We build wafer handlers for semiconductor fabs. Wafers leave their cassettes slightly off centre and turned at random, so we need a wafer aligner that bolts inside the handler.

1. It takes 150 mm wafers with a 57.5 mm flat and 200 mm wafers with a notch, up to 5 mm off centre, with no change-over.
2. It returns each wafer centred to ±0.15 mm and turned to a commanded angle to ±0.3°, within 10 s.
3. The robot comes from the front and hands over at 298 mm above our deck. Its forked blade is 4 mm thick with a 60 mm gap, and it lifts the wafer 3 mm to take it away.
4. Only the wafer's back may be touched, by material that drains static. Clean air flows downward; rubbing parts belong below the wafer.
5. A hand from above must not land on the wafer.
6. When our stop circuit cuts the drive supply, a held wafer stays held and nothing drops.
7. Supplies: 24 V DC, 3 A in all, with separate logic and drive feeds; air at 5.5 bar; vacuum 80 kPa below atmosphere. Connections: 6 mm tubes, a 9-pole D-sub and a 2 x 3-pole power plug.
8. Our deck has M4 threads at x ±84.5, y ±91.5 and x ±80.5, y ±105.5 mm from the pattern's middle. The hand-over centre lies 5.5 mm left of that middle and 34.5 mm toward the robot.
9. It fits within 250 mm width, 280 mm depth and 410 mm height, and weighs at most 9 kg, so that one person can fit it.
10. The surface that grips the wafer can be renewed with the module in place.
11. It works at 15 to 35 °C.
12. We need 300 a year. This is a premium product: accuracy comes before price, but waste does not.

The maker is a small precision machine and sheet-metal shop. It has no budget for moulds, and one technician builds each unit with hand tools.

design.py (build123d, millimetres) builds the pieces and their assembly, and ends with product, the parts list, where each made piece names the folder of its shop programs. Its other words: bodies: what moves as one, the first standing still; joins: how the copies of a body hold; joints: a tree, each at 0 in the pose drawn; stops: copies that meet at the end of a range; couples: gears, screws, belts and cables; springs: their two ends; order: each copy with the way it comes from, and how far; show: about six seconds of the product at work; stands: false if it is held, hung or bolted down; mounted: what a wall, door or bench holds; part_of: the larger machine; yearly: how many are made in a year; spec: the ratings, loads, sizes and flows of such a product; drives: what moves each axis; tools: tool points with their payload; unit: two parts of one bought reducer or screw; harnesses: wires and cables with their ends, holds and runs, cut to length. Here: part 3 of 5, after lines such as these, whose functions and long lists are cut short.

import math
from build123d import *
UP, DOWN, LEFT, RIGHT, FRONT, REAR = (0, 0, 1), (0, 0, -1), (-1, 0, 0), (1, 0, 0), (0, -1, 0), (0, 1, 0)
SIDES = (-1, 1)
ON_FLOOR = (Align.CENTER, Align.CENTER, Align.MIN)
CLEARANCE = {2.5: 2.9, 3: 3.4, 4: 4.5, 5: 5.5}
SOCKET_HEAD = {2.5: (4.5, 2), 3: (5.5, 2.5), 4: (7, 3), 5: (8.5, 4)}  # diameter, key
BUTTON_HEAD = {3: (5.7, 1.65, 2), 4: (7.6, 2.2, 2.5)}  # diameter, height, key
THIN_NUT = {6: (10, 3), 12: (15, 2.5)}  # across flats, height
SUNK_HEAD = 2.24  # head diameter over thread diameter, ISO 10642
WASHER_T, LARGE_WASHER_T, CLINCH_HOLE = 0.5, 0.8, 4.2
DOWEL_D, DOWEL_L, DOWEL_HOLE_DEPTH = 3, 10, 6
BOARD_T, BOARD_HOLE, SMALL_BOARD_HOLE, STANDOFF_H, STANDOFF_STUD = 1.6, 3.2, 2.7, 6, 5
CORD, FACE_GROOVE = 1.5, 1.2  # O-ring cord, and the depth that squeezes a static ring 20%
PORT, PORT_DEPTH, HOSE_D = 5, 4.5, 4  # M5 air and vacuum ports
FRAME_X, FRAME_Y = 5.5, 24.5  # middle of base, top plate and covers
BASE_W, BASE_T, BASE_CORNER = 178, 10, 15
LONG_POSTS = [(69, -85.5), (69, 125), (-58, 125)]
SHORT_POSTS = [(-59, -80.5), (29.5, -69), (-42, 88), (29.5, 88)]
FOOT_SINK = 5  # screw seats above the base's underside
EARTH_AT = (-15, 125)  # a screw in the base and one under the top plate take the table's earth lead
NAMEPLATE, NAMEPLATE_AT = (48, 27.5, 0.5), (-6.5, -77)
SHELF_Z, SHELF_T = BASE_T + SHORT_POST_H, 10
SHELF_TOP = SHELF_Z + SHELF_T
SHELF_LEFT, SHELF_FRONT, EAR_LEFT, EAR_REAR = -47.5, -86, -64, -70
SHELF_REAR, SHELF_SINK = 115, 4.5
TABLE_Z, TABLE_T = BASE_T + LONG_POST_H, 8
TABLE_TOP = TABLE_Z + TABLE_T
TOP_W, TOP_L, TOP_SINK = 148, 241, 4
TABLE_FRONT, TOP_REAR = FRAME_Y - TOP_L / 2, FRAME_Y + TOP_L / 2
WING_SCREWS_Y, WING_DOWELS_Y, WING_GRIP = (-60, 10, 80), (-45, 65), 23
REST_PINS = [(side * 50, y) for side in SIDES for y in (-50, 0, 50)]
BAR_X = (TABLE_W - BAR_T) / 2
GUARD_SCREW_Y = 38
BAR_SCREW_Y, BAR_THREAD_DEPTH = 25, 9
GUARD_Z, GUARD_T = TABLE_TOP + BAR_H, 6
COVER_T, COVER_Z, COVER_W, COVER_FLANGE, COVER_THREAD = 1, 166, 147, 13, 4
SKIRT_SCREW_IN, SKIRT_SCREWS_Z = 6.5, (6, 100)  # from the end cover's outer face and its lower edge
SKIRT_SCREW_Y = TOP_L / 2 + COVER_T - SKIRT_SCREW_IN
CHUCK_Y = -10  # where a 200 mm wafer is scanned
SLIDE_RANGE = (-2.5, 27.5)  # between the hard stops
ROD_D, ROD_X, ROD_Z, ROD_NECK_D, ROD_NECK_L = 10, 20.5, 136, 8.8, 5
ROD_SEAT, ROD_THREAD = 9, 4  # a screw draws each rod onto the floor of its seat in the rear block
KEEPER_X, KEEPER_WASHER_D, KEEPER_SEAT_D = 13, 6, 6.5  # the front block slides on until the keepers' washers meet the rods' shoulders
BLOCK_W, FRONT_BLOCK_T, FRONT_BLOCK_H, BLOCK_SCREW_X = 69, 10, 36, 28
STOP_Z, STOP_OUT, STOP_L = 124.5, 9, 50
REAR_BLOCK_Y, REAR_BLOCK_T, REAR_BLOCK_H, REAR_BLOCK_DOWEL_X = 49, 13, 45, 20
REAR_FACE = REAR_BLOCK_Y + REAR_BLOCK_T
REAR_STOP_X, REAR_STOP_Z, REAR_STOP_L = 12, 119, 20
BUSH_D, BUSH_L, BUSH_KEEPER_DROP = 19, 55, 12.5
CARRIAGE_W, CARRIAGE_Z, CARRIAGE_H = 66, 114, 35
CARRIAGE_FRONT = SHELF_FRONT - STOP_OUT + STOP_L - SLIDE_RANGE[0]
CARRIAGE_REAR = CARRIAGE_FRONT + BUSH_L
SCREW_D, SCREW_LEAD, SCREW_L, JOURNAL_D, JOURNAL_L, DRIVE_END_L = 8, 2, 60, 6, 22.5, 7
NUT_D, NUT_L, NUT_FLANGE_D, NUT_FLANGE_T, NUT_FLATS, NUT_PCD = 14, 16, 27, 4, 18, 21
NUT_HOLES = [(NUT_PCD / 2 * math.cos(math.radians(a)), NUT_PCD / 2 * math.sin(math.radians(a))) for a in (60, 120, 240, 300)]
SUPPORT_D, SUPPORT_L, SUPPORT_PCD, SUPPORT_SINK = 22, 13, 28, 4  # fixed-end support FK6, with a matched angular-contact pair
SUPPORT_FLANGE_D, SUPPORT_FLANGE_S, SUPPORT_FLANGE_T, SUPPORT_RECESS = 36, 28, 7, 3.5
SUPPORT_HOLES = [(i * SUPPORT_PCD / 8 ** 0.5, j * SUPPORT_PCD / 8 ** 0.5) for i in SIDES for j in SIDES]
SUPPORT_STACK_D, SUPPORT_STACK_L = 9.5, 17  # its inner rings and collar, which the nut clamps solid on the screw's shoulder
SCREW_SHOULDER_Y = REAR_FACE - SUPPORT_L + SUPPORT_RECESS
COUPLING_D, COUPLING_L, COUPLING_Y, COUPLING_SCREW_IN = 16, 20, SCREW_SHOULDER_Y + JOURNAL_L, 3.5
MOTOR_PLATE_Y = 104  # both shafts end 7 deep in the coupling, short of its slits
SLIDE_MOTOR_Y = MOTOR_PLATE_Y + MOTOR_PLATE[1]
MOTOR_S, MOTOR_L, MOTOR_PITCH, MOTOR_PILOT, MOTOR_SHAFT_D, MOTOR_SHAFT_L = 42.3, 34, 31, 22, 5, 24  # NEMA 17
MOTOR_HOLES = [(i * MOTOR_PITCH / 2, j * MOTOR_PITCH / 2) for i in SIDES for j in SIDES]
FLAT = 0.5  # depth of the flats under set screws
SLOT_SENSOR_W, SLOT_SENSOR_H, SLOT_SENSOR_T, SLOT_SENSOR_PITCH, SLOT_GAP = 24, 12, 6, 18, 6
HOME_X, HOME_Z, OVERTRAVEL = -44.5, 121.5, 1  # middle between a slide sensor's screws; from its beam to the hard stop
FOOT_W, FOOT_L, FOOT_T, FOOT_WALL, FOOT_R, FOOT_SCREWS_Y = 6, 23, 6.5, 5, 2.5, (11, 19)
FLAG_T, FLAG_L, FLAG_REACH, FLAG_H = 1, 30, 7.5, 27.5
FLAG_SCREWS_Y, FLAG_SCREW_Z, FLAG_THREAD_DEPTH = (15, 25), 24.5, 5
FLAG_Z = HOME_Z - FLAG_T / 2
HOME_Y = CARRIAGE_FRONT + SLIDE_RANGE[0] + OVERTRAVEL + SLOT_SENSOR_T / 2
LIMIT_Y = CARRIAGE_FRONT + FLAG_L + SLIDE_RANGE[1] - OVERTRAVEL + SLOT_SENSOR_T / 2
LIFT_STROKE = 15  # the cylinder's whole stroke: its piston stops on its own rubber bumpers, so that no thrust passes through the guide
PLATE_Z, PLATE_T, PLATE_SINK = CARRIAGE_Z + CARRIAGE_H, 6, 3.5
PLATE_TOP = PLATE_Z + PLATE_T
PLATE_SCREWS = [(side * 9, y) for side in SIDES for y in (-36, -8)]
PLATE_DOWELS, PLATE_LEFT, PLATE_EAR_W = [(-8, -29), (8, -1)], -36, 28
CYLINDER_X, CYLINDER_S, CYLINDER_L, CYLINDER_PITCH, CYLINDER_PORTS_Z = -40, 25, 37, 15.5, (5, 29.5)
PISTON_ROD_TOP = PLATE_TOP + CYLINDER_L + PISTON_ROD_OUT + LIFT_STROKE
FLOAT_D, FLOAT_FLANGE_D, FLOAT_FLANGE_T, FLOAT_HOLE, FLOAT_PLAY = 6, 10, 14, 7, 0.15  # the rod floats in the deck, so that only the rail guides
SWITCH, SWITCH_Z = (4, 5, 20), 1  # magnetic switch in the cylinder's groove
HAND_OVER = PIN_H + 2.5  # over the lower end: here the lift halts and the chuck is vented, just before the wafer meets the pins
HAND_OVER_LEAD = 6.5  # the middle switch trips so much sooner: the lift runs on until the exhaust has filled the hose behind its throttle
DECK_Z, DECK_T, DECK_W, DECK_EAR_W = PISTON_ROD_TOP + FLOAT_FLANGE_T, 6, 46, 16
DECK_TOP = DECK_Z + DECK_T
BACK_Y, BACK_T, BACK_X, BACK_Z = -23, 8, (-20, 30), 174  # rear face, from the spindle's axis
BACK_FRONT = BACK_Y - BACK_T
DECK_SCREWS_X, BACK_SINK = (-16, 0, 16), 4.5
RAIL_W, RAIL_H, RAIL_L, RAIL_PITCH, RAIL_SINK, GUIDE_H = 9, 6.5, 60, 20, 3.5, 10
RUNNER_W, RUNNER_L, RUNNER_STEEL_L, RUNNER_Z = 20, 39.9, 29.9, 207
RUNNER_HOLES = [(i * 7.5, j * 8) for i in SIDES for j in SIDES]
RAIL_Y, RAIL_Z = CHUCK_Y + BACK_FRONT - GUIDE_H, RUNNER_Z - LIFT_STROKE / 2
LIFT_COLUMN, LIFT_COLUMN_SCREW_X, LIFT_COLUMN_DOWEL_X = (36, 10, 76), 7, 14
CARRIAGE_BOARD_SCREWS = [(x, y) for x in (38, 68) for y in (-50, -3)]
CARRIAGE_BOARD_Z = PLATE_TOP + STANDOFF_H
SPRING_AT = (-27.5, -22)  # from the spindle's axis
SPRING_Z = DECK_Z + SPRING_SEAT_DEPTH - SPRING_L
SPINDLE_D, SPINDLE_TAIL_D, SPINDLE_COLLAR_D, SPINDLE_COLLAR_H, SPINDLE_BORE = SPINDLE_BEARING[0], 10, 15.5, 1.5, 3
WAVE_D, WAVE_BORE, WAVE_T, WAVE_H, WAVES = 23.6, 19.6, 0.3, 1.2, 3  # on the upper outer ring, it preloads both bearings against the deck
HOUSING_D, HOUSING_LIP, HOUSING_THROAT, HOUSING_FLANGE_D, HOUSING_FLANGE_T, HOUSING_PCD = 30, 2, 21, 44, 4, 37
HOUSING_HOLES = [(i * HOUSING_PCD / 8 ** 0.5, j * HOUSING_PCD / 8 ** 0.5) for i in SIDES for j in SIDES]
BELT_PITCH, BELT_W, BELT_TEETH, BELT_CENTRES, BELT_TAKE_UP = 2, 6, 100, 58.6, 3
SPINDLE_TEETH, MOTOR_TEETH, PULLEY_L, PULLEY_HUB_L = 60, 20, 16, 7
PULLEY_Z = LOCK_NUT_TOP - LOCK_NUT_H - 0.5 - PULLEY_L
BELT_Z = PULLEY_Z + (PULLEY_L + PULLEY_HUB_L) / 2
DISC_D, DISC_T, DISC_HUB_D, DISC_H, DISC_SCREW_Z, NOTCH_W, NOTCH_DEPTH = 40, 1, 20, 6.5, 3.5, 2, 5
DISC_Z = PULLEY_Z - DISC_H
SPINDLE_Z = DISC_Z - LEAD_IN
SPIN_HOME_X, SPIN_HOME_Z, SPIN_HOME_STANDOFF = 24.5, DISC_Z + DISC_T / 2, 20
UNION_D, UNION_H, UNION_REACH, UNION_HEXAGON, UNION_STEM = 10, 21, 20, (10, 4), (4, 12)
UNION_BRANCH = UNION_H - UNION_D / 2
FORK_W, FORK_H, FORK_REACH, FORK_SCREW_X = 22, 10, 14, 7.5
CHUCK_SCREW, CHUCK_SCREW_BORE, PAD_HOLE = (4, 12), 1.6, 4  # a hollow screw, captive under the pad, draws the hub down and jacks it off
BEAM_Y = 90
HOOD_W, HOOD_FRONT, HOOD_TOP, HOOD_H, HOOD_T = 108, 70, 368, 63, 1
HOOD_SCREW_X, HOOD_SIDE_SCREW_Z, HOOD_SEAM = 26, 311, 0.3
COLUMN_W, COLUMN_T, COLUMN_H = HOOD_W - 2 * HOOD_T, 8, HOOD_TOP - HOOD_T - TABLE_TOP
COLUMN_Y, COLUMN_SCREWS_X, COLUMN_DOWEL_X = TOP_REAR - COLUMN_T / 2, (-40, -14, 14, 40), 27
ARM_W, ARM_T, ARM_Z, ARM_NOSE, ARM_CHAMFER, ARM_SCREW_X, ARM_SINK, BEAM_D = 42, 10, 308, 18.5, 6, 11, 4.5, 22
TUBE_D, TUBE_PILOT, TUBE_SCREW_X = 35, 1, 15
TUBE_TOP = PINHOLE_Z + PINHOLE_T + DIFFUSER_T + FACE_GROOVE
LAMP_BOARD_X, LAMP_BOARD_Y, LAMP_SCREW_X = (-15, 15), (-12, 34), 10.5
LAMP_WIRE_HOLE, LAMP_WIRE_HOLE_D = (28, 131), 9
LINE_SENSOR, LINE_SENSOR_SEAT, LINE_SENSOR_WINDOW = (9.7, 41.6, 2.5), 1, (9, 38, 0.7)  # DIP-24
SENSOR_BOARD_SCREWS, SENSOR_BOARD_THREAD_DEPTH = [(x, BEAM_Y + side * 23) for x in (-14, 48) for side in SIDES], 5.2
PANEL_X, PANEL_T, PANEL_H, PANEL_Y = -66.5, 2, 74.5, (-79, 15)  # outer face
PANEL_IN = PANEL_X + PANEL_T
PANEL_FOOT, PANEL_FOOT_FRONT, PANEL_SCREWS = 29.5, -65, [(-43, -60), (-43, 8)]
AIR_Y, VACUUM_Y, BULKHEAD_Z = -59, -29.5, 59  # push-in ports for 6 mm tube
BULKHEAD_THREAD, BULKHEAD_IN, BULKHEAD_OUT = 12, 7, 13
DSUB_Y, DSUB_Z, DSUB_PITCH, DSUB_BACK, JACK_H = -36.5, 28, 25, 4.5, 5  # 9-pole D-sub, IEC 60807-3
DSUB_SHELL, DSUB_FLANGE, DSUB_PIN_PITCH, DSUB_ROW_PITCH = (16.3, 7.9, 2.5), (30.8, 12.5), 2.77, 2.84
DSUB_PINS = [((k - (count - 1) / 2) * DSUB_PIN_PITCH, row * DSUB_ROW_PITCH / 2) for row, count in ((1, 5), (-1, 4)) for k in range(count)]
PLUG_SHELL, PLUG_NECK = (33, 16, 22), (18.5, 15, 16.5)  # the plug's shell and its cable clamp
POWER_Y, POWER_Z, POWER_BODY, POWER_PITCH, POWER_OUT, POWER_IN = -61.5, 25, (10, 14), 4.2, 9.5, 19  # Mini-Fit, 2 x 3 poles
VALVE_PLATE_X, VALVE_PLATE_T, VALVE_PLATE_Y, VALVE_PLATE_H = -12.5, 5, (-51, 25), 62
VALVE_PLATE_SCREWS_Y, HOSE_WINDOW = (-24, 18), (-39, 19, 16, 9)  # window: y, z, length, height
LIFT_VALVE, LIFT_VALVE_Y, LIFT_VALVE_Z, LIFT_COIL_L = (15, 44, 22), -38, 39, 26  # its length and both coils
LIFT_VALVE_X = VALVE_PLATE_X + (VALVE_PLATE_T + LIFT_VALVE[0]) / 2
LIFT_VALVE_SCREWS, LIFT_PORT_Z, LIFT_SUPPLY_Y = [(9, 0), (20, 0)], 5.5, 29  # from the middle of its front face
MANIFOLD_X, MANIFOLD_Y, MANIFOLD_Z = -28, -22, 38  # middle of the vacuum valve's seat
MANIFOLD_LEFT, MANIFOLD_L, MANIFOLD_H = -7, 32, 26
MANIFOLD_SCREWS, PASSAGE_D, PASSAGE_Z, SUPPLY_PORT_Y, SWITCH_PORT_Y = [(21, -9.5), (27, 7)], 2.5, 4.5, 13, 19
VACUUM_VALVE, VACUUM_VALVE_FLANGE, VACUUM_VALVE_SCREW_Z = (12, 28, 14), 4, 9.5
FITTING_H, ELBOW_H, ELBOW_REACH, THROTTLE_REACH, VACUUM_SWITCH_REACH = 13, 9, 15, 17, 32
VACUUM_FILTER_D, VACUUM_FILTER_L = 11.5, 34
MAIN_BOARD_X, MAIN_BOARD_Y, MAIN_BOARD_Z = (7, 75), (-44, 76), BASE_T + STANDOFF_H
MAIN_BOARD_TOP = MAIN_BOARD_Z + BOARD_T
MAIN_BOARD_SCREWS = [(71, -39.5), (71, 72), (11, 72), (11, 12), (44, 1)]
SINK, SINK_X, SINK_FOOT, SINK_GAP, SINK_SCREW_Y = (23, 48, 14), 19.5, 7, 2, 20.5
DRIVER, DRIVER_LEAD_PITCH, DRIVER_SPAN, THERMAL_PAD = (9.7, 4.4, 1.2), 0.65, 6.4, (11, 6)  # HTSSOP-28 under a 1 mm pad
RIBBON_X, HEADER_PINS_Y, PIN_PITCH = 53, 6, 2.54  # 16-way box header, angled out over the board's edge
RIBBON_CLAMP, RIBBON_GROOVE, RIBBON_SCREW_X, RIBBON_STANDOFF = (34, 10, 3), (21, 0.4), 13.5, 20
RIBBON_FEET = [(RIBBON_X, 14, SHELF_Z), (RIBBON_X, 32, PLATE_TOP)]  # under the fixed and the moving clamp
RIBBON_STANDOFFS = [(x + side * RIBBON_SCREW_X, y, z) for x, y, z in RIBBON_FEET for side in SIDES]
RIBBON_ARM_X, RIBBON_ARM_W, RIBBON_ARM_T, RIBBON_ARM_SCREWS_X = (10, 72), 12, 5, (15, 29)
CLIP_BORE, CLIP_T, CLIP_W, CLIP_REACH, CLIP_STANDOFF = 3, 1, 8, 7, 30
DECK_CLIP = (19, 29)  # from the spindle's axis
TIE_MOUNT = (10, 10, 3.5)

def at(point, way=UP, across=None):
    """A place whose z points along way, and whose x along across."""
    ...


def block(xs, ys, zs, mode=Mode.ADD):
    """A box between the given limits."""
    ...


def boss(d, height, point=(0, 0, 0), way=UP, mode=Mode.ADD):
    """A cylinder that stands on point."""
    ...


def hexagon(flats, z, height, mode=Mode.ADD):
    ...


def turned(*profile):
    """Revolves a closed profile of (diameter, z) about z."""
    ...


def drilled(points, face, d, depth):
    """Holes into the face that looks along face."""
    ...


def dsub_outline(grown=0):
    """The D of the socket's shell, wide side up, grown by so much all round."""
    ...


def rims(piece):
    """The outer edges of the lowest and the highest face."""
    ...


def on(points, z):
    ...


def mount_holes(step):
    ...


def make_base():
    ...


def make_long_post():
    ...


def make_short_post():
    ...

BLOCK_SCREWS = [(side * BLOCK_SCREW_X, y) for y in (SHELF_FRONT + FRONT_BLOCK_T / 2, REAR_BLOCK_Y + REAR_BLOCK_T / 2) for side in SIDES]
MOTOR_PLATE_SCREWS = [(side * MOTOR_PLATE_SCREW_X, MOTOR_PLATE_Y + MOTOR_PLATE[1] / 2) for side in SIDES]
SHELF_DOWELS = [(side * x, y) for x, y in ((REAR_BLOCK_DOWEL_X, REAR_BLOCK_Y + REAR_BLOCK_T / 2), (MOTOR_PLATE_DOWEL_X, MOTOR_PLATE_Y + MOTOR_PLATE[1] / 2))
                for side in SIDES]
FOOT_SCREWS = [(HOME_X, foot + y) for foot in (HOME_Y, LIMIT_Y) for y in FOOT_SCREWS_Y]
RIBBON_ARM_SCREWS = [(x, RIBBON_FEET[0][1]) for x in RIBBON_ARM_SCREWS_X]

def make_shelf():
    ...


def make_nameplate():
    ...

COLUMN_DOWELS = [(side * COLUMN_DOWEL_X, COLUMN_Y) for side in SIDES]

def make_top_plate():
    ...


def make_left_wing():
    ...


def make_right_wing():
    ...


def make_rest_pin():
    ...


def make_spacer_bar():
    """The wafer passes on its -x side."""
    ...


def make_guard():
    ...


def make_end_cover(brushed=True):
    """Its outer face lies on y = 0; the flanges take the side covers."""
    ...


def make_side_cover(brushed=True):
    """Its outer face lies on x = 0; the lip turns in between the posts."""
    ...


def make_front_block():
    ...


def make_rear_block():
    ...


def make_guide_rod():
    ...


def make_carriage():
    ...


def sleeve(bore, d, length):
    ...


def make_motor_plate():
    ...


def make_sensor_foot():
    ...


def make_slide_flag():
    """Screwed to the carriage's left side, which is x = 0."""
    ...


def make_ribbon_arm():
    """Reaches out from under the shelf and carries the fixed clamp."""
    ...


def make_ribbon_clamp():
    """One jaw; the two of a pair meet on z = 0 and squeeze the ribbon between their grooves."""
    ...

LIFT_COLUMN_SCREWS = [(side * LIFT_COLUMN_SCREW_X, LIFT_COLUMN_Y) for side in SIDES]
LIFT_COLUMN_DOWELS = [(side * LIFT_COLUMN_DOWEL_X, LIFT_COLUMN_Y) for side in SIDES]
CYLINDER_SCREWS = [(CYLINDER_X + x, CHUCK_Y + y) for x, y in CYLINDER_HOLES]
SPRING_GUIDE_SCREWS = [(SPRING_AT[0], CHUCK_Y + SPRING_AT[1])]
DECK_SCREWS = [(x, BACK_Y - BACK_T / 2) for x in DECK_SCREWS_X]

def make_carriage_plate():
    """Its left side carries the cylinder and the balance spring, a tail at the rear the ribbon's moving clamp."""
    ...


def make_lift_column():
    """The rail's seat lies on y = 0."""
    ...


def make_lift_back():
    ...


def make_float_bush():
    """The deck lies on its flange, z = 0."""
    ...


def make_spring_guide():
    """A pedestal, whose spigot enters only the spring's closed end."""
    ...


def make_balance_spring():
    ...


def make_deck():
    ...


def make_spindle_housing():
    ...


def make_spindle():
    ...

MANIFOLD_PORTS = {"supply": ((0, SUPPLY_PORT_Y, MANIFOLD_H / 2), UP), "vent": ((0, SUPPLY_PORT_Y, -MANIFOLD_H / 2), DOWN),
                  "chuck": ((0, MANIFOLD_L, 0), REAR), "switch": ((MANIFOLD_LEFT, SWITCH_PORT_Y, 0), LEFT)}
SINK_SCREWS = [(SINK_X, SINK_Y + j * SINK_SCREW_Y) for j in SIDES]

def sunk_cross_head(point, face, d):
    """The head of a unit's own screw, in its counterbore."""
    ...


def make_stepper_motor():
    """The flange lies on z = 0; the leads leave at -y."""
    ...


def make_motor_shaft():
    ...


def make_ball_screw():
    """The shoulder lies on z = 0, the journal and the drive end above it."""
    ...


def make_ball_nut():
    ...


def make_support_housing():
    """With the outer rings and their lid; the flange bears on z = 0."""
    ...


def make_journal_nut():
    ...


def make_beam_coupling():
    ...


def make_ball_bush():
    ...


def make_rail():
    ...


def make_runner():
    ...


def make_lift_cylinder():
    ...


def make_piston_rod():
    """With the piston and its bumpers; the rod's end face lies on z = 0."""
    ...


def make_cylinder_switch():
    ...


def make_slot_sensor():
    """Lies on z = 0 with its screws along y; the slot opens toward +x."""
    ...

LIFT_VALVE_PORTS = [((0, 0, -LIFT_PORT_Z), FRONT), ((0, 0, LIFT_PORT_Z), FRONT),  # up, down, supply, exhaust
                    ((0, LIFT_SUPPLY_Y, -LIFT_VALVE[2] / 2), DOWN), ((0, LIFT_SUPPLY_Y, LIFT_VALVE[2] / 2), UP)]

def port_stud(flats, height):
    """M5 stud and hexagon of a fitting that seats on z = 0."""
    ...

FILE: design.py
def make_vacuum_switch():
    with BuildPart() as switch:
        block((-6, VACUUM_SWITCH_REACH), (-7, 7), (5, 15))
        fillet(switch.edges().filter_by(Axis.Z), 1.5)
        port_stud(8, 5)
        drilled([(0, 0, 1 - PORT_DEPTH)], DOWN, 1.5, 8)
    return switch.part


def make_straight_fitting():
    with BuildPart() as fitting:
        port_stud(8, 4)
        boss(7.8, FITTING_H - 2)
        boss(6.8, FITTING_H)
        Hole(PASSAGE_D / 2)
        drilled([(0, 0, FITTING_H)], UP, HOSE_D + 0.2, 10)
    return fitting.part


def make_union_rotor():
    with BuildPart() as rotor:
        port_stud(*UNION_HEXAGON)
        boss(*UNION_STEM)
        Hole(PASSAGE_D / 2)
    return rotor.part


def make_union_body():
    """With bearing and seal; the rotor seats on z = 0, and the hose leaves along +x."""
    start = UNION_HEXAGON[1] + 0.5
    with BuildPart() as body:
        boss(UNION_D, UNION_H - start, (0, 0, start))
        block((0, UNION_REACH - 6), (-UNION_D / 2, UNION_D / 2), (UNION_H - UNION_D, UNION_H))
        boss(7.8, UNION_REACH - 2, (0, 0, UNION_BRANCH), RIGHT)
        boss(6.8, UNION_REACH, (0, 0, UNION_BRANCH), RIGHT)
        drilled([(0, 0, 0)], DOWN, UNION_STEM[0] + 0.05, UNION_BRANCH + 1.5)
        drilled([(UNION_REACH, 0, UNION_BRANCH)], RIGHT, PASSAGE_D, UNION_REACH)
        drilled([(UNION_REACH, 0, UNION_BRANCH)], RIGHT, HOSE_D + 0.2, 10)
    return body.part


def make_vacuum_filter():
    """Keeps what the open chuck sucks in out of the valve."""
    with BuildPart() as cartridge:
        port_stud(10, 4)
        boss(VACUUM_FILTER_D, VACUUM_FILTER_L - 12, (0, 0, 4))
        boss(7.8, VACUUM_FILTER_L - 2)
        boss(6.8, VACUUM_FILTER_L)
        Hole(PASSAGE_D / 2)
        drilled([(0, 0, VACUUM_FILTER_L)], UP, HOSE_D + 0.2, 10)
    return cartridge.part


def hose_branch(reach):
    """The push-in branch of an elbow, along +x, with its passage."""
    boss(7.6, reach - 2, (0, 0, ELBOW_H), RIGHT)
    boss(6.8, reach, (0, 0, ELBOW_H), RIGHT)
    drilled([(0, 0, ELBOW_H + 1.5)], UP, PASSAGE_D, 2 * ELBOW_H)
    drilled([(reach, 0, ELBOW_H)], RIGHT, PASSAGE_D - 0.5, reach)
    drilled([(reach, 0, ELBOW_H)], RIGHT, HOSE_D + 0.2, 10)


def make_elbow_fitting():
    with BuildPart() as elbow:
        port_stud(8, 4)
        block((-4, 4), (-4, 4), (4, ELBOW_H + 4))
        hose_branch(ELBOW_REACH)
    return elbow.part


def make_throttle():
    with BuildPart() as throttle:
        port_stud(8, 4)
        boss(9, 10, (0, 0, 4))
        hexagon(6, 14, 2)
        boss(5, 21)  # needle knob
        hose_branch(THROTTLE_REACH)
    return throttle.part


def make_exhaust_filter():
    with BuildPart() as muffler:
        port_stud(8, 3)
        boss(6.5, 10)
        drilled([(0, 0, 1 - PORT_DEPTH)], DOWN, PASSAGE_D, 11)
    return muffler.part


def make_bulkhead_fitting():
    """The panel's outer face lies on z = 0."""
    with BuildPart() as fitting:
        boss(13, BULKHEAD_OUT - 3)
        chamfer(fitting.edges().sort_by(Axis.Z)[-1], 1)
        boss(10, BULKHEAD_OUT)
        hexagon(15, 0, 4.5)
        boss(BULKHEAD_THREAD, BULKHEAD_IN, way=DOWN)
        Hole(2)
        drilled([(0, 0, BULKHEAD_OUT)], UP, 6.1, BULKHEAD_OUT)
        drilled([(0, 0, BULKHEAD_OUT)], UP, 8, 6)
        drilled([(0, 0, BULKHEAD_OUT - 4)], UP, 9, 2)
        drilled([(0, 0, -BULKHEAD_IN)], DOWN, PORT, PORT_DEPTH)
    return fitting.part


def make_release_collar():
    with BuildPart() as collar:
        turned((6.1, -5.2), (9, -5.2), (9, -4), (8, -4), (8, 0.8), (11.5, 0.8), (11.5, 2.2), (10.5, 2.7), (6.1, 2.7))
    return collar.part


def make_signal_socket():
    """The flange bears on the panel's inner face, z = 0; the contacts point to +z."""
    with BuildPart() as socket:
        with BuildSketch():
            RectangleRounded(*DSUB_FLANGE, 1)
        extrude(amount=-1)
        extrude(dsub_outline(), DSUB_BACK, DOWN)
        extrude(dsub_outline(), 6, UP)
        drilled(on(DSUB_PINS, 6), UP, 1.1, 6)
        for side in SIDES:  # riveted nuts
            boss(5.5, 4, (side * DSUB_PITCH / 2, 0, 0), DOWN)
        drilled([(side * DSUB_PITCH / 2, 0, 0) for side in SIDES], UP, 3, 4)
    return socket.part


def make_signal_plug():
    """The shell's mouth rests on the jack posts, z = 0."""
    (w, h, length), (neck_w, neck_h, neck_l) = PLUG_SHELL, PLUG_NECK
    with BuildPart() as plug:
        Box(w, h, length, align=ON_FLOOR)
        Box(neck_w, neck_h, length + neck_l, align=ON_FLOOR)
        chamfer(plug.edges().filter_by(Axis.Z), 0.4)
        extrude(dsub_outline(0.7), 5.5, DOWN)
        extrude(dsub_outline(0.2), 5.5, DOWN, mode=Mode.SUBTRACT)
        for pin in on(DSUB_PINS, 0):
            boss(1, 5, pin, DOWN)
        drilled([(side * DSUB_PITCH / 2, 0, length) for side in SIDES], UP, BOARD_HOLE, length)
        drilled([(0, 0, length + neck_l)], UP, 7, neck_l)
        for side in SIDES:  # the cable clamp's screws, and their nuts in pockets that are open to the side
            sunk_cross_head((side * 5.8, neck_h / 2, length + 4), REAR, 4.4)
            block((side * 3.4, side * neck_w), (-neck_h, -0.5), (length + 1.3, length + 6.7), Mode.SUBTRACT)
            with BuildSketch(Plane((side * 5.8, -0.5, length + 4), RIGHT, FRONT)):
                RegularPolygon(2.8, 6)
            extrude(amount=2)
            boss(2.5, 5.5, (side * 5.8, -0.5, length + 4), FRONT)
    return plug.part


def make_power_receptacle():
    """Snaps into the panel from behind; the panel's outer face lies on z = 0."""
    w, h = POWER_BODY
    with BuildPart() as housing:
        block((-w / 2, w / 2), (-h / 2, h / 2), (-POWER_IN, POWER_OUT))
        block((-w / 2, w / 2), (-h / 2 - 1.5, h / 2 + 1.5), (-PANEL_T - 1.5, -PANEL_T))
        with BuildSketch(Plane.YZ):  # barbs
            Polygon((h / 2, 0.05), (h / 2 + 0.6, 0.05), (h / 2, 4), align=None)
            mirror(about=Plane.YZ)
        extrude(amount=2, both=True)
        with BuildSketch(Plane.XY.offset(POWER_OUT)):
            with GridLocations(POWER_PITCH, POWER_PITCH, 2, 3):
                Rectangle(3.7, 3.7)
            with GridLocations(w, POWER_PITCH + 0.5, 2, 2):  # flutes between the rows
                Circle(0.7)
        extrude(amount=0.5 - POWER_OUT, mode=Mode.SUBTRACT)
    return housing.part


def make_motor_driver():
    with BuildPart() as chip:
        Box(*DRIVER, align=ON_FLOOR)
        with GridLocations(DRIVER_LEAD_PITCH, 0, 14, 1):
            Box(0.25, DRIVER_SPAN, 0.3, align=ON_FLOOR)
    return chip.part


def make_thermal_pad():
    """As it is squeezed between driver and heat sink."""
    with BuildPart() as pad:
        Box(*THERMAL_PAD, SINK_GAP - DRIVER[2], align=ON_FLOOR)
    return pad.part


def make_line_sensor():
    """Stands on the shoulders of its leads; the row of pixels lies along y."""
    w, length, h = LINE_SENSOR
    with BuildPart() as sensor:
        with Locations((0, 0, LINE_SENSOR_SEAT)):
            Box(w, length, h, align=ON_FLOOR)
        with Locations((0, 0, LINE_SENSOR_SEAT + h)):
            Box(*LINE_SENSOR_WINDOW, align=ON_FLOOR)
        with GridLocations(4 * PIN_PITCH, PIN_PITCH, 2, 12):
            Box(0.5, 1.3, LINE_SENSOR_SEAT + h / 2, align=ON_FLOOR)
    return sensor.part


def make_tie_mount():
    """The bundle lies along x on its bridge."""
    w, length, h = TIE_MOUNT
    with BuildPart() as mount:
        Box(w, length, 1, align=ON_FLOOR)
        Box(6, 3, h, align=ON_FLOOR)
        block((-1.6, 1.6), (-length, length), (1, h - 1), Mode.SUBTRACT)
    return mount.part


def make_cable_clip():
    """Its screw stands on the origin; the bundle lies along y."""
    r = CLIP_BORE / 2 + CLIP_T
    with BuildPart() as clip:
        block((-CLIP_W / 2, CLIP_REACH), (-CLIP_W / 2, CLIP_W / 2), (0, 2 * CLIP_T))
        boss(2 * r, CLIP_W, (CLIP_REACH, -CLIP_W / 2, r), REAR)
        drilled([(CLIP_REACH, CLIP_W / 2, r)], REAR, CLIP_BORE, CLIP_W)
        Hole(CLEARANCE[3] / 2)
    return clip.part


# Standard parts

def shank(m, length):
    turned((0, 0), (m, 0), (m, 0.12 * m - length), (0.76 * m, -length), (0, -length))


def make_socket_screw(m, length):
    head, key = SOCKET_HEAD[m]
    with BuildPart() as screw:
        turned((0, 0), (head, 0), (head, 0.9 * m), (0.9 * head, m), (0, m))
        shank(m, length)
        hexagon(key, m, -0.55 * m, Mode.SUBTRACT)
    return screw.part


def make_chuck_screw():
    solid = make_socket_screw(*CHUCK_SCREW)
    with BuildPart() as screw:
        add(solid)
        Hole(CHUCK_SCREW_BORE / 2)
    return screw.part


def make_button_screw(m, length):
    head, height, key = BUTTON_HEAD[m]
    with BuildPart() as screw:
        Cylinder(head / 2, height, align=ON_FLOOR)
        fillet(screw.edges().sort_by(Axis.Z)[-1], 0.85 * height)
        shank(m, length)
        hexagon(key, height, -0.6 * height, Mode.SUBTRACT)
    return screw.part


def make_countersunk_screw(m, length):
    with BuildPart() as screw:
        turned((0, 0), (SUNK_HEAD * m, 0), (0, -SUNK_HEAD * m / 2))
        shank(m, length)
        hexagon(0.6 * m, 0, -0.44 * m, Mode.SUBTRACT)
    return screw.part


def make_set_screw(m, length):
    with BuildPart() as screw:
        shank(m, length)
        hexagon(m / 2, 0, -0.6 * m, Mode.SUBTRACT)
    return screw.part


def make_nut(m):
    flats, height = THIN_NUT[m]
    with BuildPart() as nut:
        hexagon(flats, 0, height)
        Hole(m / 2)
    return nut.part


def make_clinch_nut():
    with BuildPart() as nut:
        turned((3, -0.9), (CLINCH_HOLE, -0.9), (CLINCH_HOLE, 0), (6.3, 0), (6.3, 1.5), (3, 1.5))
    return nut.part


def make_standoff(height):
    with BuildPart() as standoff:
        hexagon(5, 0, height)
        shank(3, STANDOFF_STUD)
        drilled([(0, 0, height)], UP, 3, min(height - 1, 8))
    return standoff.part


def make_dowel(d, length):
    with BuildPart() as dowel:
        Cylinder(d / 2, length, align=ON_FLOOR)
        chamfer(rims(dowel), d / 10)
    return dowel.part


def wave(d):
    """One edge of the wave washer's underside."""
    turns, rise = [math.radians(a) for a in range(0, 360, 10)], (WAVE_H - WAVE_T) / 2
    return Edge.make_spline([(d / 2 * math.cos(a), d / 2 * math.sin(a), rise * (1 + math.cos(WAVES * a))) for a in turns], periodic=True)


def make_wave_washer():
    with BuildPart() as washer:
        extrude(Face.make_surface_from_curves(wave(WAVE_BORE), wave(WAVE_D)), WAVE_T, UP)
    return washer.part


def make_o_ring(bore):
    with BuildPart() as ring:
        Torus((bore + CORD) / 2, CORD / 2)
    return ring.part


# Places

def on_axis(z, x=0, y=0):
    """A point measured from the spindle's axis."""
    return x, CHUCK_Y + y, z


def on_screw(y, x=0, z=0):
    """A point measured from the ball screw's axis."""
    return x, y, ROD_Z + z


def leaning(way, toward, angle):
    """The direction way, turned by angle toward another."""
    a = math.radians(angle)
    return tuple(u * math.cos(a) + v * math.sin(a) for u, v in zip(way, toward))


SPIN_MOTOR = at(on_axis(DECK_TOP, y=BELT_CENTRES), DOWN, FRONT)  # leads toward +x
MOTOR_PULLEY = SPIN_MOTOR * Pos(0, 0, DECK_TOP - BELT_Z - (PULLEY_L + PULLEY_HUB_L) / 2)
SLIDE_MOTOR = at(on_screw(SLIDE_MOTOR_Y), FRONT, UP)  # leads toward +x
SLIDE_SENSORS = [at((HOME_X, y, HOME_Z), FRONT) for y in (HOME_Y, LIMIT_Y)]
SPIN_SENSOR = at(on_axis(SPIN_HOME_Z, SPIN_HOME_X, BACK_Y + SPIN_HOME_STANDOFF), REAR, LEFT)
CYLINDER = at(on_axis(PLATE_TOP, CYLINDER_X))
SWITCH_OUT = (CYLINDER_S - SWITCH[0]) / 2
CYLINDER_SWITCHES = [CYLINDER * at((0, 0, SWITCH_Z + z), UP, side) * Pos(SWITCH_OUT, 0, 0)
                     for z, side in ((0, LEFT), (HAND_OVER + HAND_OVER_LEAD, RIGHT), (LIFT_STROKE, REAR))]
# The throttles restrict from stud to tube. Two meter the cylinder's exhaust. The third, in the air inlet, is set to one and a half times
# their flow and meters the supply, so that the lift meets the wafer without a jump
THROTTLES = [*[CYLINDER * at((0, -CYLINDER_S / 2, z), FRONT, leaning(DOWN, LEFT, 35)) for z in CYLINDER_PORTS_Z],
             at((PANEL_X + BULKHEAD_IN, AIR_Y, BULKHEAD_Z), RIGHT, leaning(DOWN, REAR, 20))]
END_COVERS = [at((FRAME_X, FRAME_Y + side * (TOP_L / 2 + COVER_T), COVER_Z), UP, (-side, 0, 0)) for side in SIDES]
LIFT_VALVE_AT = at((LIFT_VALVE_X, LIFT_VALVE_Y, LIFT_VALVE_Z))
MANIFOLD = at((MANIFOLD_X, MANIFOLD_Y, MANIFOLD_Z))
VACUUM_SWITCH = MANIFOLD * at(*MANIFOLD_PORTS["switch"], FRONT)
STRAIGHT_FITTINGS = [LIFT_VALVE_AT * at(*port) for port in LIFT_VALVE_PORTS[:2]]
EXHAUST_FILTERS = [LIFT_VALVE_AT * at(*LIFT_VALVE_PORTS[3]), MANIFOLD * at(*MANIFOLD_PORTS["vent"])]
UNION = at(on_axis(SPINDLE_Z), DOWN, REAR)
VACUUM_FILTER = MANIFOLD * at(*MANIFOLD_PORTS["chuck"])
ELBOWS = [LIFT_VALVE_AT * at(*LIFT_VALVE_PORTS[2], FRONT), MANIFOLD * at(*MANIFOLD_PORTS["supply"], REAR),
          at((PANEL_X + BULKHEAD_IN, VACUUM_Y, BULKHEAD_Z), RIGHT, REAR)]
BUSH_KEEPERS = [at((side * ROD_X, y, ROD_Z - BUSH_KEEPER_DROP), face) for y, face in ((CARRIAGE_FRONT, FRONT), (CARRIAGE_REAR, REAR)) for side in SIDES]
TIE_MOUNTS = {"front left": at((-24, -56.5, BASE_T)), "front right": at((16, -55, BASE_T)), "behind valves": at((-22, 58, BASE_T)),
              "panel": at((PANEL_IN, 5, 78), RIGHT, REAR), "lift column": at((0, RAIL_Y - LIFT_COLUMN[1], 216), FRONT),
              "sensor column": at((LAMP_WIRE_HOLE[0], TOP_REAR - COLUMN_T, 302), FRONT, UP), "lift hoses": at((-39, -57, SHELF_Z), DOWN, leaning(REAR, LEFT, 20))}
SENSOR_HOLES = [Pos(0, j * SLOT_SENSOR_PITCH / 2, SLOT_SENSOR_T) for j in SIDES]
RIBBON_HOLDS = [(x, y, z + RIBBON_STANDOFF + RIBBON_CLAMP[2]) for x, y, z in RIBBON_FEET]
CLIP_POST = (*CARRIAGE_BOARD_SCREWS[2], CARRIAGE_BOARD_Z + BOARD_T)  # in place of the board's front right screw
CABLE_CLIPS = [at(on_axis(DECK_TOP, *DECK_CLIP)), at(CLIP_POST, UP, LEFT) * Pos(0, 0, CLIP_STANDOFF)]

# What is dowelled: the piece that the pins are pressed into, the way they stand out of it, and their middles
DOWELLINGS = {
    **{name: ("Top plate-1", (side, 0, 0), [(FRAME_X + side * TOP_W / 2, y, TABLE_Z + TABLE_T / 2) for y in WING_DOWELS_Y])
       for name, side in (("left wing", -1), ("right wing", 1))},
    "column": ("Top plate-1", UP, on(COLUMN_DOWELS, TABLE_TOP)),
    "blocks": ("Shelf-1", UP, on(SHELF_DOWELS, SHELF_TOP)),
    "carriage plate": ("Carriage-1", UP, on(PLATE_DOWELS, PLATE_Z)),
    "lift column": ("Carriage plate-1", UP, on(LIFT_COLUMN_DOWELS, PLATE_TOP)),
}
DOWELS = [(what, at(point, way) * Pos(0, 0, -DOWEL_L / 2)) for what, (host, way, points) in DOWELLINGS.items() for point in points]

SCREW_KINDS = {"Socket": ("ISO4762", make_socket_screw), "Button": ("ISO7380", make_button_screw),
               "Countersunk": ("ISO10642", make_countersunk_screw), "Set": ("ISO4026", make_set_screw)}

# What is fastened: kind of screw, thread, length, the way the heads look, and the points under them.
# Set screws without a lock nut, and the screws of motors and piston rod, go in with thread locker, which is listed as no join
FASTENINGS = {
    "post feet": ("Socket", 4, 12, DOWN, on(LONG_POSTS + SHORT_POSTS, FOOT_SINK)),
    "levelling": ("Set", 4, 8, UP, on(mount_holes(0), 8)),
    "valve plate": ("Socket", 3, 12, DOWN, [(VALVE_PLATE_X, y, FOOT_SINK) for y in VALVE_PLATE_SCREWS_Y]),
    "lift valve": ("Socket", 3, 20, RIGHT, [(LIFT_VALVE_X + LIFT_VALVE[0] / 2 + WASHER_T, LIFT_VALVE_Y + y, LIFT_VALVE_Z + z) for y, z in LIFT_VALVE_SCREWS]),
    "manifold": ("Socket", 3, 25, LEFT, [(MANIFOLD_X + MANIFOLD_LEFT - WASHER_T, MANIFOLD_Y + y, MANIFOLD_Z + z) for y, z in MANIFOLD_SCREWS]),
    "vacuum valve": ("Socket", 2.5, 8, FRONT, [(MANIFOLD_X, MANIFOLD_Y - VACUUM_VALVE_FLANGE, MANIFOLD_Z + j * VACUUM_VALVE_SCREW_Z) for j in SIDES]),
    "panel": ("Socket", 3, 8, UP, on(PANEL_SCREWS, BASE_T + PANEL_T)),
    "base earth": ("Socket", 3, 6, UP, [(*EARTH_AT, BASE_T + WASHER_T)]),
    "table earth": ("Socket", 3, 5, DOWN, [(*EARTH_AT, TABLE_Z - WASHER_T)]),

    "signal plug": ("Button", 3, 25, LEFT, [(PANEL_X - JACK_H - PLUG_SHELL[2], DSUB_Y + j * DSUB_PITCH / 2, DSUB_Z) for j in SIDES]),
    "main board": ("Button", 3, 6, UP, on(MAIN_BOARD_SCREWS, MAIN_BOARD_TOP)),
    "heat sink": ("Button", 3, 6, DOWN, on(SINK_SCREWS, MAIN_BOARD_Z)),
    "shelf": ("Socket", 3, 16, UP, on(SHORT_POSTS, SHELF_TOP + WASHER_T)),
    "blocks": ("Socket", 4, 12, DOWN, on(BLOCK_SCREWS, SHELF_Z + SHELF_SINK)),
    "motor plate": ("Socket", 4, 12, DOWN, on(MOTOR_PLATE_SCREWS, SHELF_Z + SHELF_SINK)),
    "keepers": ("Socket", 3, 5, FRONT, [(side * KEEPER_X, SHELF_FRONT + ROD_NECK_L - WASHER_T, ROD_Z) for side in SIDES]),
    "rods": ("Socket", ROD_THREAD, 12, REAR, [on_screw(REAR_FACE, side * ROD_X) for side in SIDES]),
    "rear stop": ("Set", 6, REAR_STOP_L, REAR, [(REAR_STOP_X, CARRIAGE_REAR + SLIDE_RANGE[1] + REAR_STOP_L, REAR_STOP_Z)]),
    "support": ("Socket", 3, 10, REAR, [on_screw(REAR_FACE + SUPPORT_FLANGE_T - SUPPORT_SINK, x, z) for x, z in SUPPORT_HOLES]),
    "coupling": ("Set", 3, 5, LEFT, [on_screw(COUPLING_Y + y, FLAT - MOTOR_SHAFT_D / 2 - 5) for y in (COUPLING_SCREW_IN, COUPLING_L - COUPLING_SCREW_IN)]),
    "slide motor": ("Socket", 3, 12, FRONT, [on_screw(MOTOR_PLATE_Y, x, z) for x, z in MOTOR_HOLES]),
    "sensor feet": ("Socket", 3, 12, UP, on(FOOT_SCREWS, SHELF_TOP + FOOT_T)),
    **{name: ("Button", 3, 10, FRONT, [(sensor * hole).position for hole in SENSOR_HOLES]) for name, sensor in zip(("home sensor", "limit sensor"), SLIDE_SENSORS)},
    "ribbon arm": ("Socket", 3, 12, DOWN, on(RIBBON_ARM_SCREWS, SHELF_Z - RIBBON_ARM_T)),
    **{name: ("Socket", 3, 12, UP, [(x + side * RIBBON_SCREW_X, y, z + RIBBON_CLAMP[2]) for side in SIDES])
       for name, (x, y, z) in zip(("fixed clamp", "moving clamp"), RIBBON_HOLDS)},
    **{name: ("Socket", 3, 8, UP, [(clip * Pos(0, 0, 2 * CLIP_T)).position]) for name, clip in zip(("deck clip", "carriage clip"), CABLE_CLIPS)},
    "bushes, front": ("Socket", 3, 6, FRONT, [(keeper * Pos(0, 0, LARGE_WASHER_T)).position for keeper in BUSH_KEEPERS[:2]]),
    "bushes, rear": ("Socket", 3, 6, REAR, [(keeper * Pos(0, 0, LARGE_WASHER_T)).position for keeper in BUSH_KEEPERS[2:]]),
    "ball nut": ("Socket", 3, 10, REAR, [on_screw(CARRIAGE_REAR + NUT_FLANGE_T, x, z) for x, z in NUT_HOLES]),
    "flag": ("Button", 3, 5, LEFT, [(-CARRIAGE_W / 2 - FLAG_T, CARRIAGE_FRONT + y, FLAG_Z + FLAG_SCREW_Z) for y in FLAG_SCREWS_Y]),
    "carriage plate": ("Socket", 3, 8, UP, on(PLATE_SCREWS, PLATE_TOP - PLATE_SINK)),
    "lift column": ("Socket", 4, 12, DOWN, on(LIFT_COLUMN_SCREWS, PLATE_Z)),
    "cylinder": ("Countersunk", 4, 12, DOWN, on(CYLINDER_SCREWS, PLATE_Z)),
    "spring guide": ("Countersunk", 3, 12, DOWN, on(SPRING_GUIDE_SCREWS, PLATE_Z)),
    "rail": ("Socket", 3, 10, REAR, [(0, RAIL_Y + RAIL_H - RAIL_SINK, RAIL_Z + k * RAIL_PITCH) for k in (-1, 0, 1)]),
    "carriage board": ("Button", 3, 6, UP, [point for point in on(CARRIAGE_BOARD_SCREWS, CARRIAGE_BOARD_Z + BOARD_T) if point != CLIP_POST]),
    "runner": ("Socket", 3, 6, REAR, [on_axis(RUNNER_Z + z, x, BACK_Y - BACK_SINK) for x, z in RUNNER_HOLES]),
    "deck": ("Socket", 3, 12, UP, [on_axis(DECK_TOP, x, y) for x, y in DECK_SCREWS]),
    "piston rod": ("Socket", 3, 25, UP, [on_axis(DECK_TOP + FLOAT_PLAY + LARGE_WASHER_T, CYLINDER_X)]),
    "housing": ("Socket", 3, 10, UP, [on_axis(DECK_TOP + HOUSING_FLANGE_T, x, y) for x, y in HOUSING_HOLES]),
    "spin motor": ("Socket", 3, 10, DOWN, [on_axis(DECK_Z - WASHER_T, x, BELT_CENTRES + y) for x, y in MOTOR_HOLES]),
    "fork": ("Socket", 3, 10, FRONT, [on_axis(BACK_Z + FORK_H / 2, side * FORK_SCREW_X, BACK_FRONT + BACK_SINK) for side in SIDES]),
    "spin sensor": ("Button", 3, 10, REAR, [(SPIN_SENSOR * hole).position for hole in SENSOR_HOLES]),
    "motor pulley": ("Set", 3, 5, LEFT, [(MOTOR_PULLEY * Pos(0, MOTOR_SHAFT_D / 2 - FLAT + 5, PULLEY_HUB_L / 2)).position]),
    "spindle pulley": ("Set", 4, 6, REAR, [on_axis(PULLEY_Z + PULLEY_HUB_L / 2, y=SPINDLE_TAIL_D / 2 - FLAT + 6)]),
    "motor pulley, second": ("Set", 3, 5, REAR, [(MOTOR_PULLEY * Pos(-MOTOR_SHAFT_D / 2 - 5, 0, PULLEY_HUB_L / 2)).position]),
    "spindle pulley, second": ("Set", 4, 6, LEFT, [on_axis(PULLEY_Z + PULLEY_HUB_L / 2, -SPINDLE_TAIL_D / 2 - 6)]),
    "home disc": ("Set", 3, 5, REAR, [on_axis(DISC_Z + DISC_SCREW_Z, y=SPINDLE_TAIL_D / 2 - FLAT + 5)]),
    "top plate": ("Socket", 4, 10, UP, on(LONG_POSTS, TABLE_TOP - TOP_SINK)),
    "left wing": ("Socket", 3, 30, LEFT, [(FRAME_X - TOP_W / 2 - WING_GRIP, y, TABLE_Z + TABLE_T / 2) for y in WING_SCREWS_Y]),
    "right wing": ("Socket", 3, 30, RIGHT, [(FRAME_X + TOP_W / 2 + WING_GRIP, y, TABLE_Z + TABLE_T / 2) for y in WING_SCREWS_Y]),
    "bars": ("Socket", 3, 16, DOWN, [(i * BAR_X, j * BAR_SCREW_Y, TABLE_Z) for i in SIDES for j in SIDES]),
    "guard": ("Button", 3, 12, UP, [(i * BAR_X, j * GUARD_SCREW_Y, GUARD_Z + GUARD_T) for i in SIDES for j in SIDES]),
    "sensor board": ("Button", 3, 6, DOWN, on(SENSOR_BOARD_SCREWS, TABLE_Z - BOARD_T)),
    "column": ("Socket", 4, 16, DOWN, [(x, COLUMN_Y, TABLE_Z) for x in COLUMN_SCREWS_X]),
    "lamp arm": ("Socket", 4, 12, REAR, [(side * ARM_SCREW_X, TOP_REAR - ARM_SINK, ARM_Z + ARM_T / 2) for side in SIDES]),
    "lamp tube": ("Socket", 2.5, 10, DOWN, [(side * TUBE_SCREW_X, BEAM_Y, ARM_Z + ARM_SINK) for side in SIDES]),
    "lamp board": ("Socket", 2.5, 6, UP, [(side * LAMP_SCREW_X, BEAM_Y, TUBE_TOP + BOARD_T) for side in SIDES]),
    "hood, top": ("Button", 3, 6, UP, [(side * HOOD_SCREW_X, COLUMN_Y, HOOD_TOP) for side in SIDES]),
    "hood, left": ("Button", 3, 6, LEFT, [(-HOOD_W / 2, COLUMN_Y, HOOD_SIDE_SCREW_Z)]),
    "hood, right": ("Button", 3, 6, RIGHT, [(HOOD_W / 2, COLUMN_Y, HOOD_SIDE_SCREW_Z)]),
    "front cover": ("Button", COVER_THREAD, 8, FRONT, [(FRAME_X, TABLE_FRONT - COVER_T, TABLE_Z + TABLE_T / 2)]),
    "rear cover": ("Button", COVER_THREAD, 8, REAR, [(FRAME_X, TOP_REAR + COVER_T, TABLE_Z + TABLE_T / 2)]),
    **{name: ("Button", 3, 4, (side, 0, 0), [(FRAME_X + side * (COVER_W / 2 + COVER_T), FRAME_Y + j * SKIRT_SCREW_Y, COVER_Z + z) for j in SIDES for z in SKIRT_SCREWS_Z])
       for name, side in (("left cover", -1), ("right cover", 1))},
}

SCREW_SIZES, SCREW_PLACES, SCREW_COPIES = {}, {}, {}
for what, (kind, m, length, way, points) in FASTENINGS.items():
    name = f"{kind} screw M{m}x{length}"
    SCREW_SIZES[name] = kind, m, length
    places = SCREW_PLACES.setdefault(name, [])
    SCREW_COPIES[what] = [f"{name}-{len(places) + k + 1}" for k in range(len(points))]
    places += [at(point, way) for point in points]


def screws(name):
    """Every copy of one size of screw."""
    kind, m, length = SCREW_SIZES[name]
    return copies(SCREW_KINDS[kind][1](m, length), SCREW_PLACES[name])


def under_heads(*fastened):
    """The places of these screws' washers."""
    return [at(point, way) * Pos(0, 0, -WASHER_T) for *screw, way, points in map(FASTENINGS.get, fastened) for point in points]


def copies(piece, places):
    return [place * piece for place in places]


if __name__ == "__main__":
    assembly = Compound(children=[
        Location() * make_base(),  # Base-1
        *copies(make_long_post(), map(at, on(LONG_POSTS, BASE_T))),  # Long post
        *copies(make_short_post(), map(at, on(SHORT_POSTS, BASE_T))),  # Short post
        Location((0, 0, SHELF_Z)) * make_shelf(),  # Shelf-1
        Location((*NAMEPLATE_AT, BASE_T)) * make_nameplate(),  # Nameplate-1

        Location((0, 0, TABLE_Z)) * make_top_plate(),  # Top plate-1
        Location((0, 0, TABLE_Z)) * make_left_wing(),  # Left wing-1
        Location((0, 0, TABLE_Z)) * make_right_wing(),  # Right wing-1
        *copies(make_dowel(DOWEL_D, DOWEL_L), [place for what, place in DOWELS]),  # Dowel
        *copies(make_rest_pin(), map(at, on(REST_PINS, TABLE_TOP))),  # Rest pin
        *copies(make_spacer_bar(), [at((side * BAR_X, 0, TABLE_TOP), UP, (side, 0, 0)) for side in SIDES]),  # Spacer bar
        Location((0, 0, GUARD_Z)) * make_guard(),  # Guard-1
        *copies(make_end_cover(), END_COVERS),  # End cover
        *copies(make_side_cover(), [at((FRAME_X + side * (COVER_W / 2 + COVER_T), FRAME_Y, COVER_Z), UP, (-side, 0, 0)) for side in SIDES]),  # Side cover
        *copies(make_clinch_nut(), [cover * at((side * (COVER_W / 2 - COVER_T), SKIRT_SCREW_IN, z), (-side, 0, 0))
                                    for side in SIDES for cover in END_COVERS for z in SKIRT_SCREWS_Z]),  # Clinch nut

        Location((0, SHELF_FRONT, SHELF_TOP)) * make_front_block(),  # Front block-1
        Location((0, REAR_BLOCK_Y, SHELF_TOP)) * make_rear_block(),  # Rear block-1
        *copies(make_guide_rod(), [at((side * ROD_X, SHELF_FRONT, ROD_Z), REAR) for side in SIDES]),  # Guide rod
        *copies(sleeve(3.2, KEEPER_WASHER_D, WASHER_T), under_heads("keepers")),  # Keeper washer
        at((0, SHELF_FRONT - STOP_OUT, STOP_Z), FRONT) * make_set_screw(6, STOP_L),  # Stop screw-1
        *copies(make_nut(6), [at((0, SHELF_FRONT + FRONT_BLOCK_T, STOP_Z), REAR), at((REAR_STOP_X, REAR_BLOCK_Y, REAR_STOP_Z), FRONT)]),  # Stop nut
        Location((0, CARRIAGE_FRONT, CARRIAGE_Z)) * make_carriage(),  # Carriage-1
        *copies(make_ball_bush(), [at((side * ROD_X, CARRIAGE_FRONT, ROD_Z), REAR) for side in SIDES]),  # Ball bush
        *copies(sleeve(3.2, 9, LARGE_WASHER_T), [*BUSH_KEEPERS, at(on_axis(DECK_TOP + FLOAT_PLAY, CYLINDER_X))]),  # Large washer
        at(on_screw(SCREW_SHOULDER_Y), REAR, DOWN) * make_ball_screw(),  # Ball screw-1
        at(on_screw(CARRIAGE_REAR), REAR) * make_ball_nut(),  # Ball nut-1
        at(on_screw(REAR_FACE), REAR) * make_support_housing(),  # Support housing-1
        at(on_screw(SCREW_SHOULDER_Y), REAR) * sleeve(JOURNAL_D, SUPPORT_STACK_D, SUPPORT_STACK_L),  # Support inner rings-1
        at(on_screw(SCREW_SHOULDER_Y + SUPPORT_STACK_L), REAR) * make_journal_nut(),  # Journal nut-1
        at(on_screw(COUPLING_Y), REAR, DOWN) * make_beam_coupling(),  # Beam coupling-1
        Location((0, MOTOR_PLATE_Y, SHELF_TOP)) * make_motor_plate(),  # Motor plate-1
        SLIDE_MOTOR * make_stepper_motor(),  # Slide motor-1
        SLIDE_MOTOR * make_motor_shaft(),  # Slide motor shaft-1
        *copies(make_sensor_foot(), [Location((HOME_X, y, SHELF_TOP)) for y in (HOME_Y, LIMIT_Y)]),  # Sensor foot
        *copies(make_slot_sensor(), [*SLIDE_SENSORS, SPIN_SENSOR]),  # Slot sensor
        Location((-CARRIAGE_W / 2, CARRIAGE_FRONT, FLAG_Z)) * make_slide_flag(),  # Slide flag-1
        Location((0, RIBBON_FEET[0][1], SHELF_Z - RIBBON_ARM_T)) * make_ribbon_arm(),  # Ribbon arm-1
        *copies(make_standoff(RIBBON_STANDOFF), map(at, RIBBON_STANDOFFS)),  # Clamp standoff
        *copies(make_ribbon_clamp(), [at(point, way) for point in RIBBON_HOLDS for way in (DOWN, UP)]),  # Ribbon clamp

        Location((0, 0, PLATE_Z)) * make_carriage_plate(),  # Carriage plate-1
        Location((0, RAIL_Y, PLATE_TOP)) * make_lift_column(),  # Lift column-1
        at((0, RAIL_Y, RAIL_Z), REAR) * make_rail(),  # Rail-1
        at((0, RAIL_Y, RUNNER_Z), REAR) * make_runner(),  # Runner-1
        CYLINDER * make_lift_cylinder(),  # Lift cylinder-1
        at(on_axis(PISTON_ROD_TOP, CYLINDER_X)) * make_piston_rod(),  # Piston rod-1
        at(on_axis(DECK_Z, CYLINDER_X)) * make_float_bush(),  # Float bush-1
        at(on_axis(PLATE_TOP, *SPRING_AT)) * make_spring_guide(),  # Spring guide-1
        at(on_axis(SPRING_Z, *SPRING_AT)) * make_balance_spring(),  # Balance spring-1
        *copies(make_cylinder_switch(), CYLINDER_SWITCHES),  # Cylinder switch
        *copies(make_throttle(), THROTTLES),  # Throttle
        at(on_axis(BACK_Z)) * make_lift_back(),  # Lift back-1
        at(on_axis(DECK_Z)) * make_deck(),  # Deck-1
        at(CLIP_POST) * make_standoff(CLIP_STANDOFF),  # Clip standoff-1
        *copies(make_cable_clip(), CABLE_CLIPS),  # Cable clip

        at(on_axis(DECK_TOP)) * make_spindle_housing(),  # Spindle housing-1
        at(on_axis(SPINDLE_Z)) * make_spindle(),  # Spindle-1
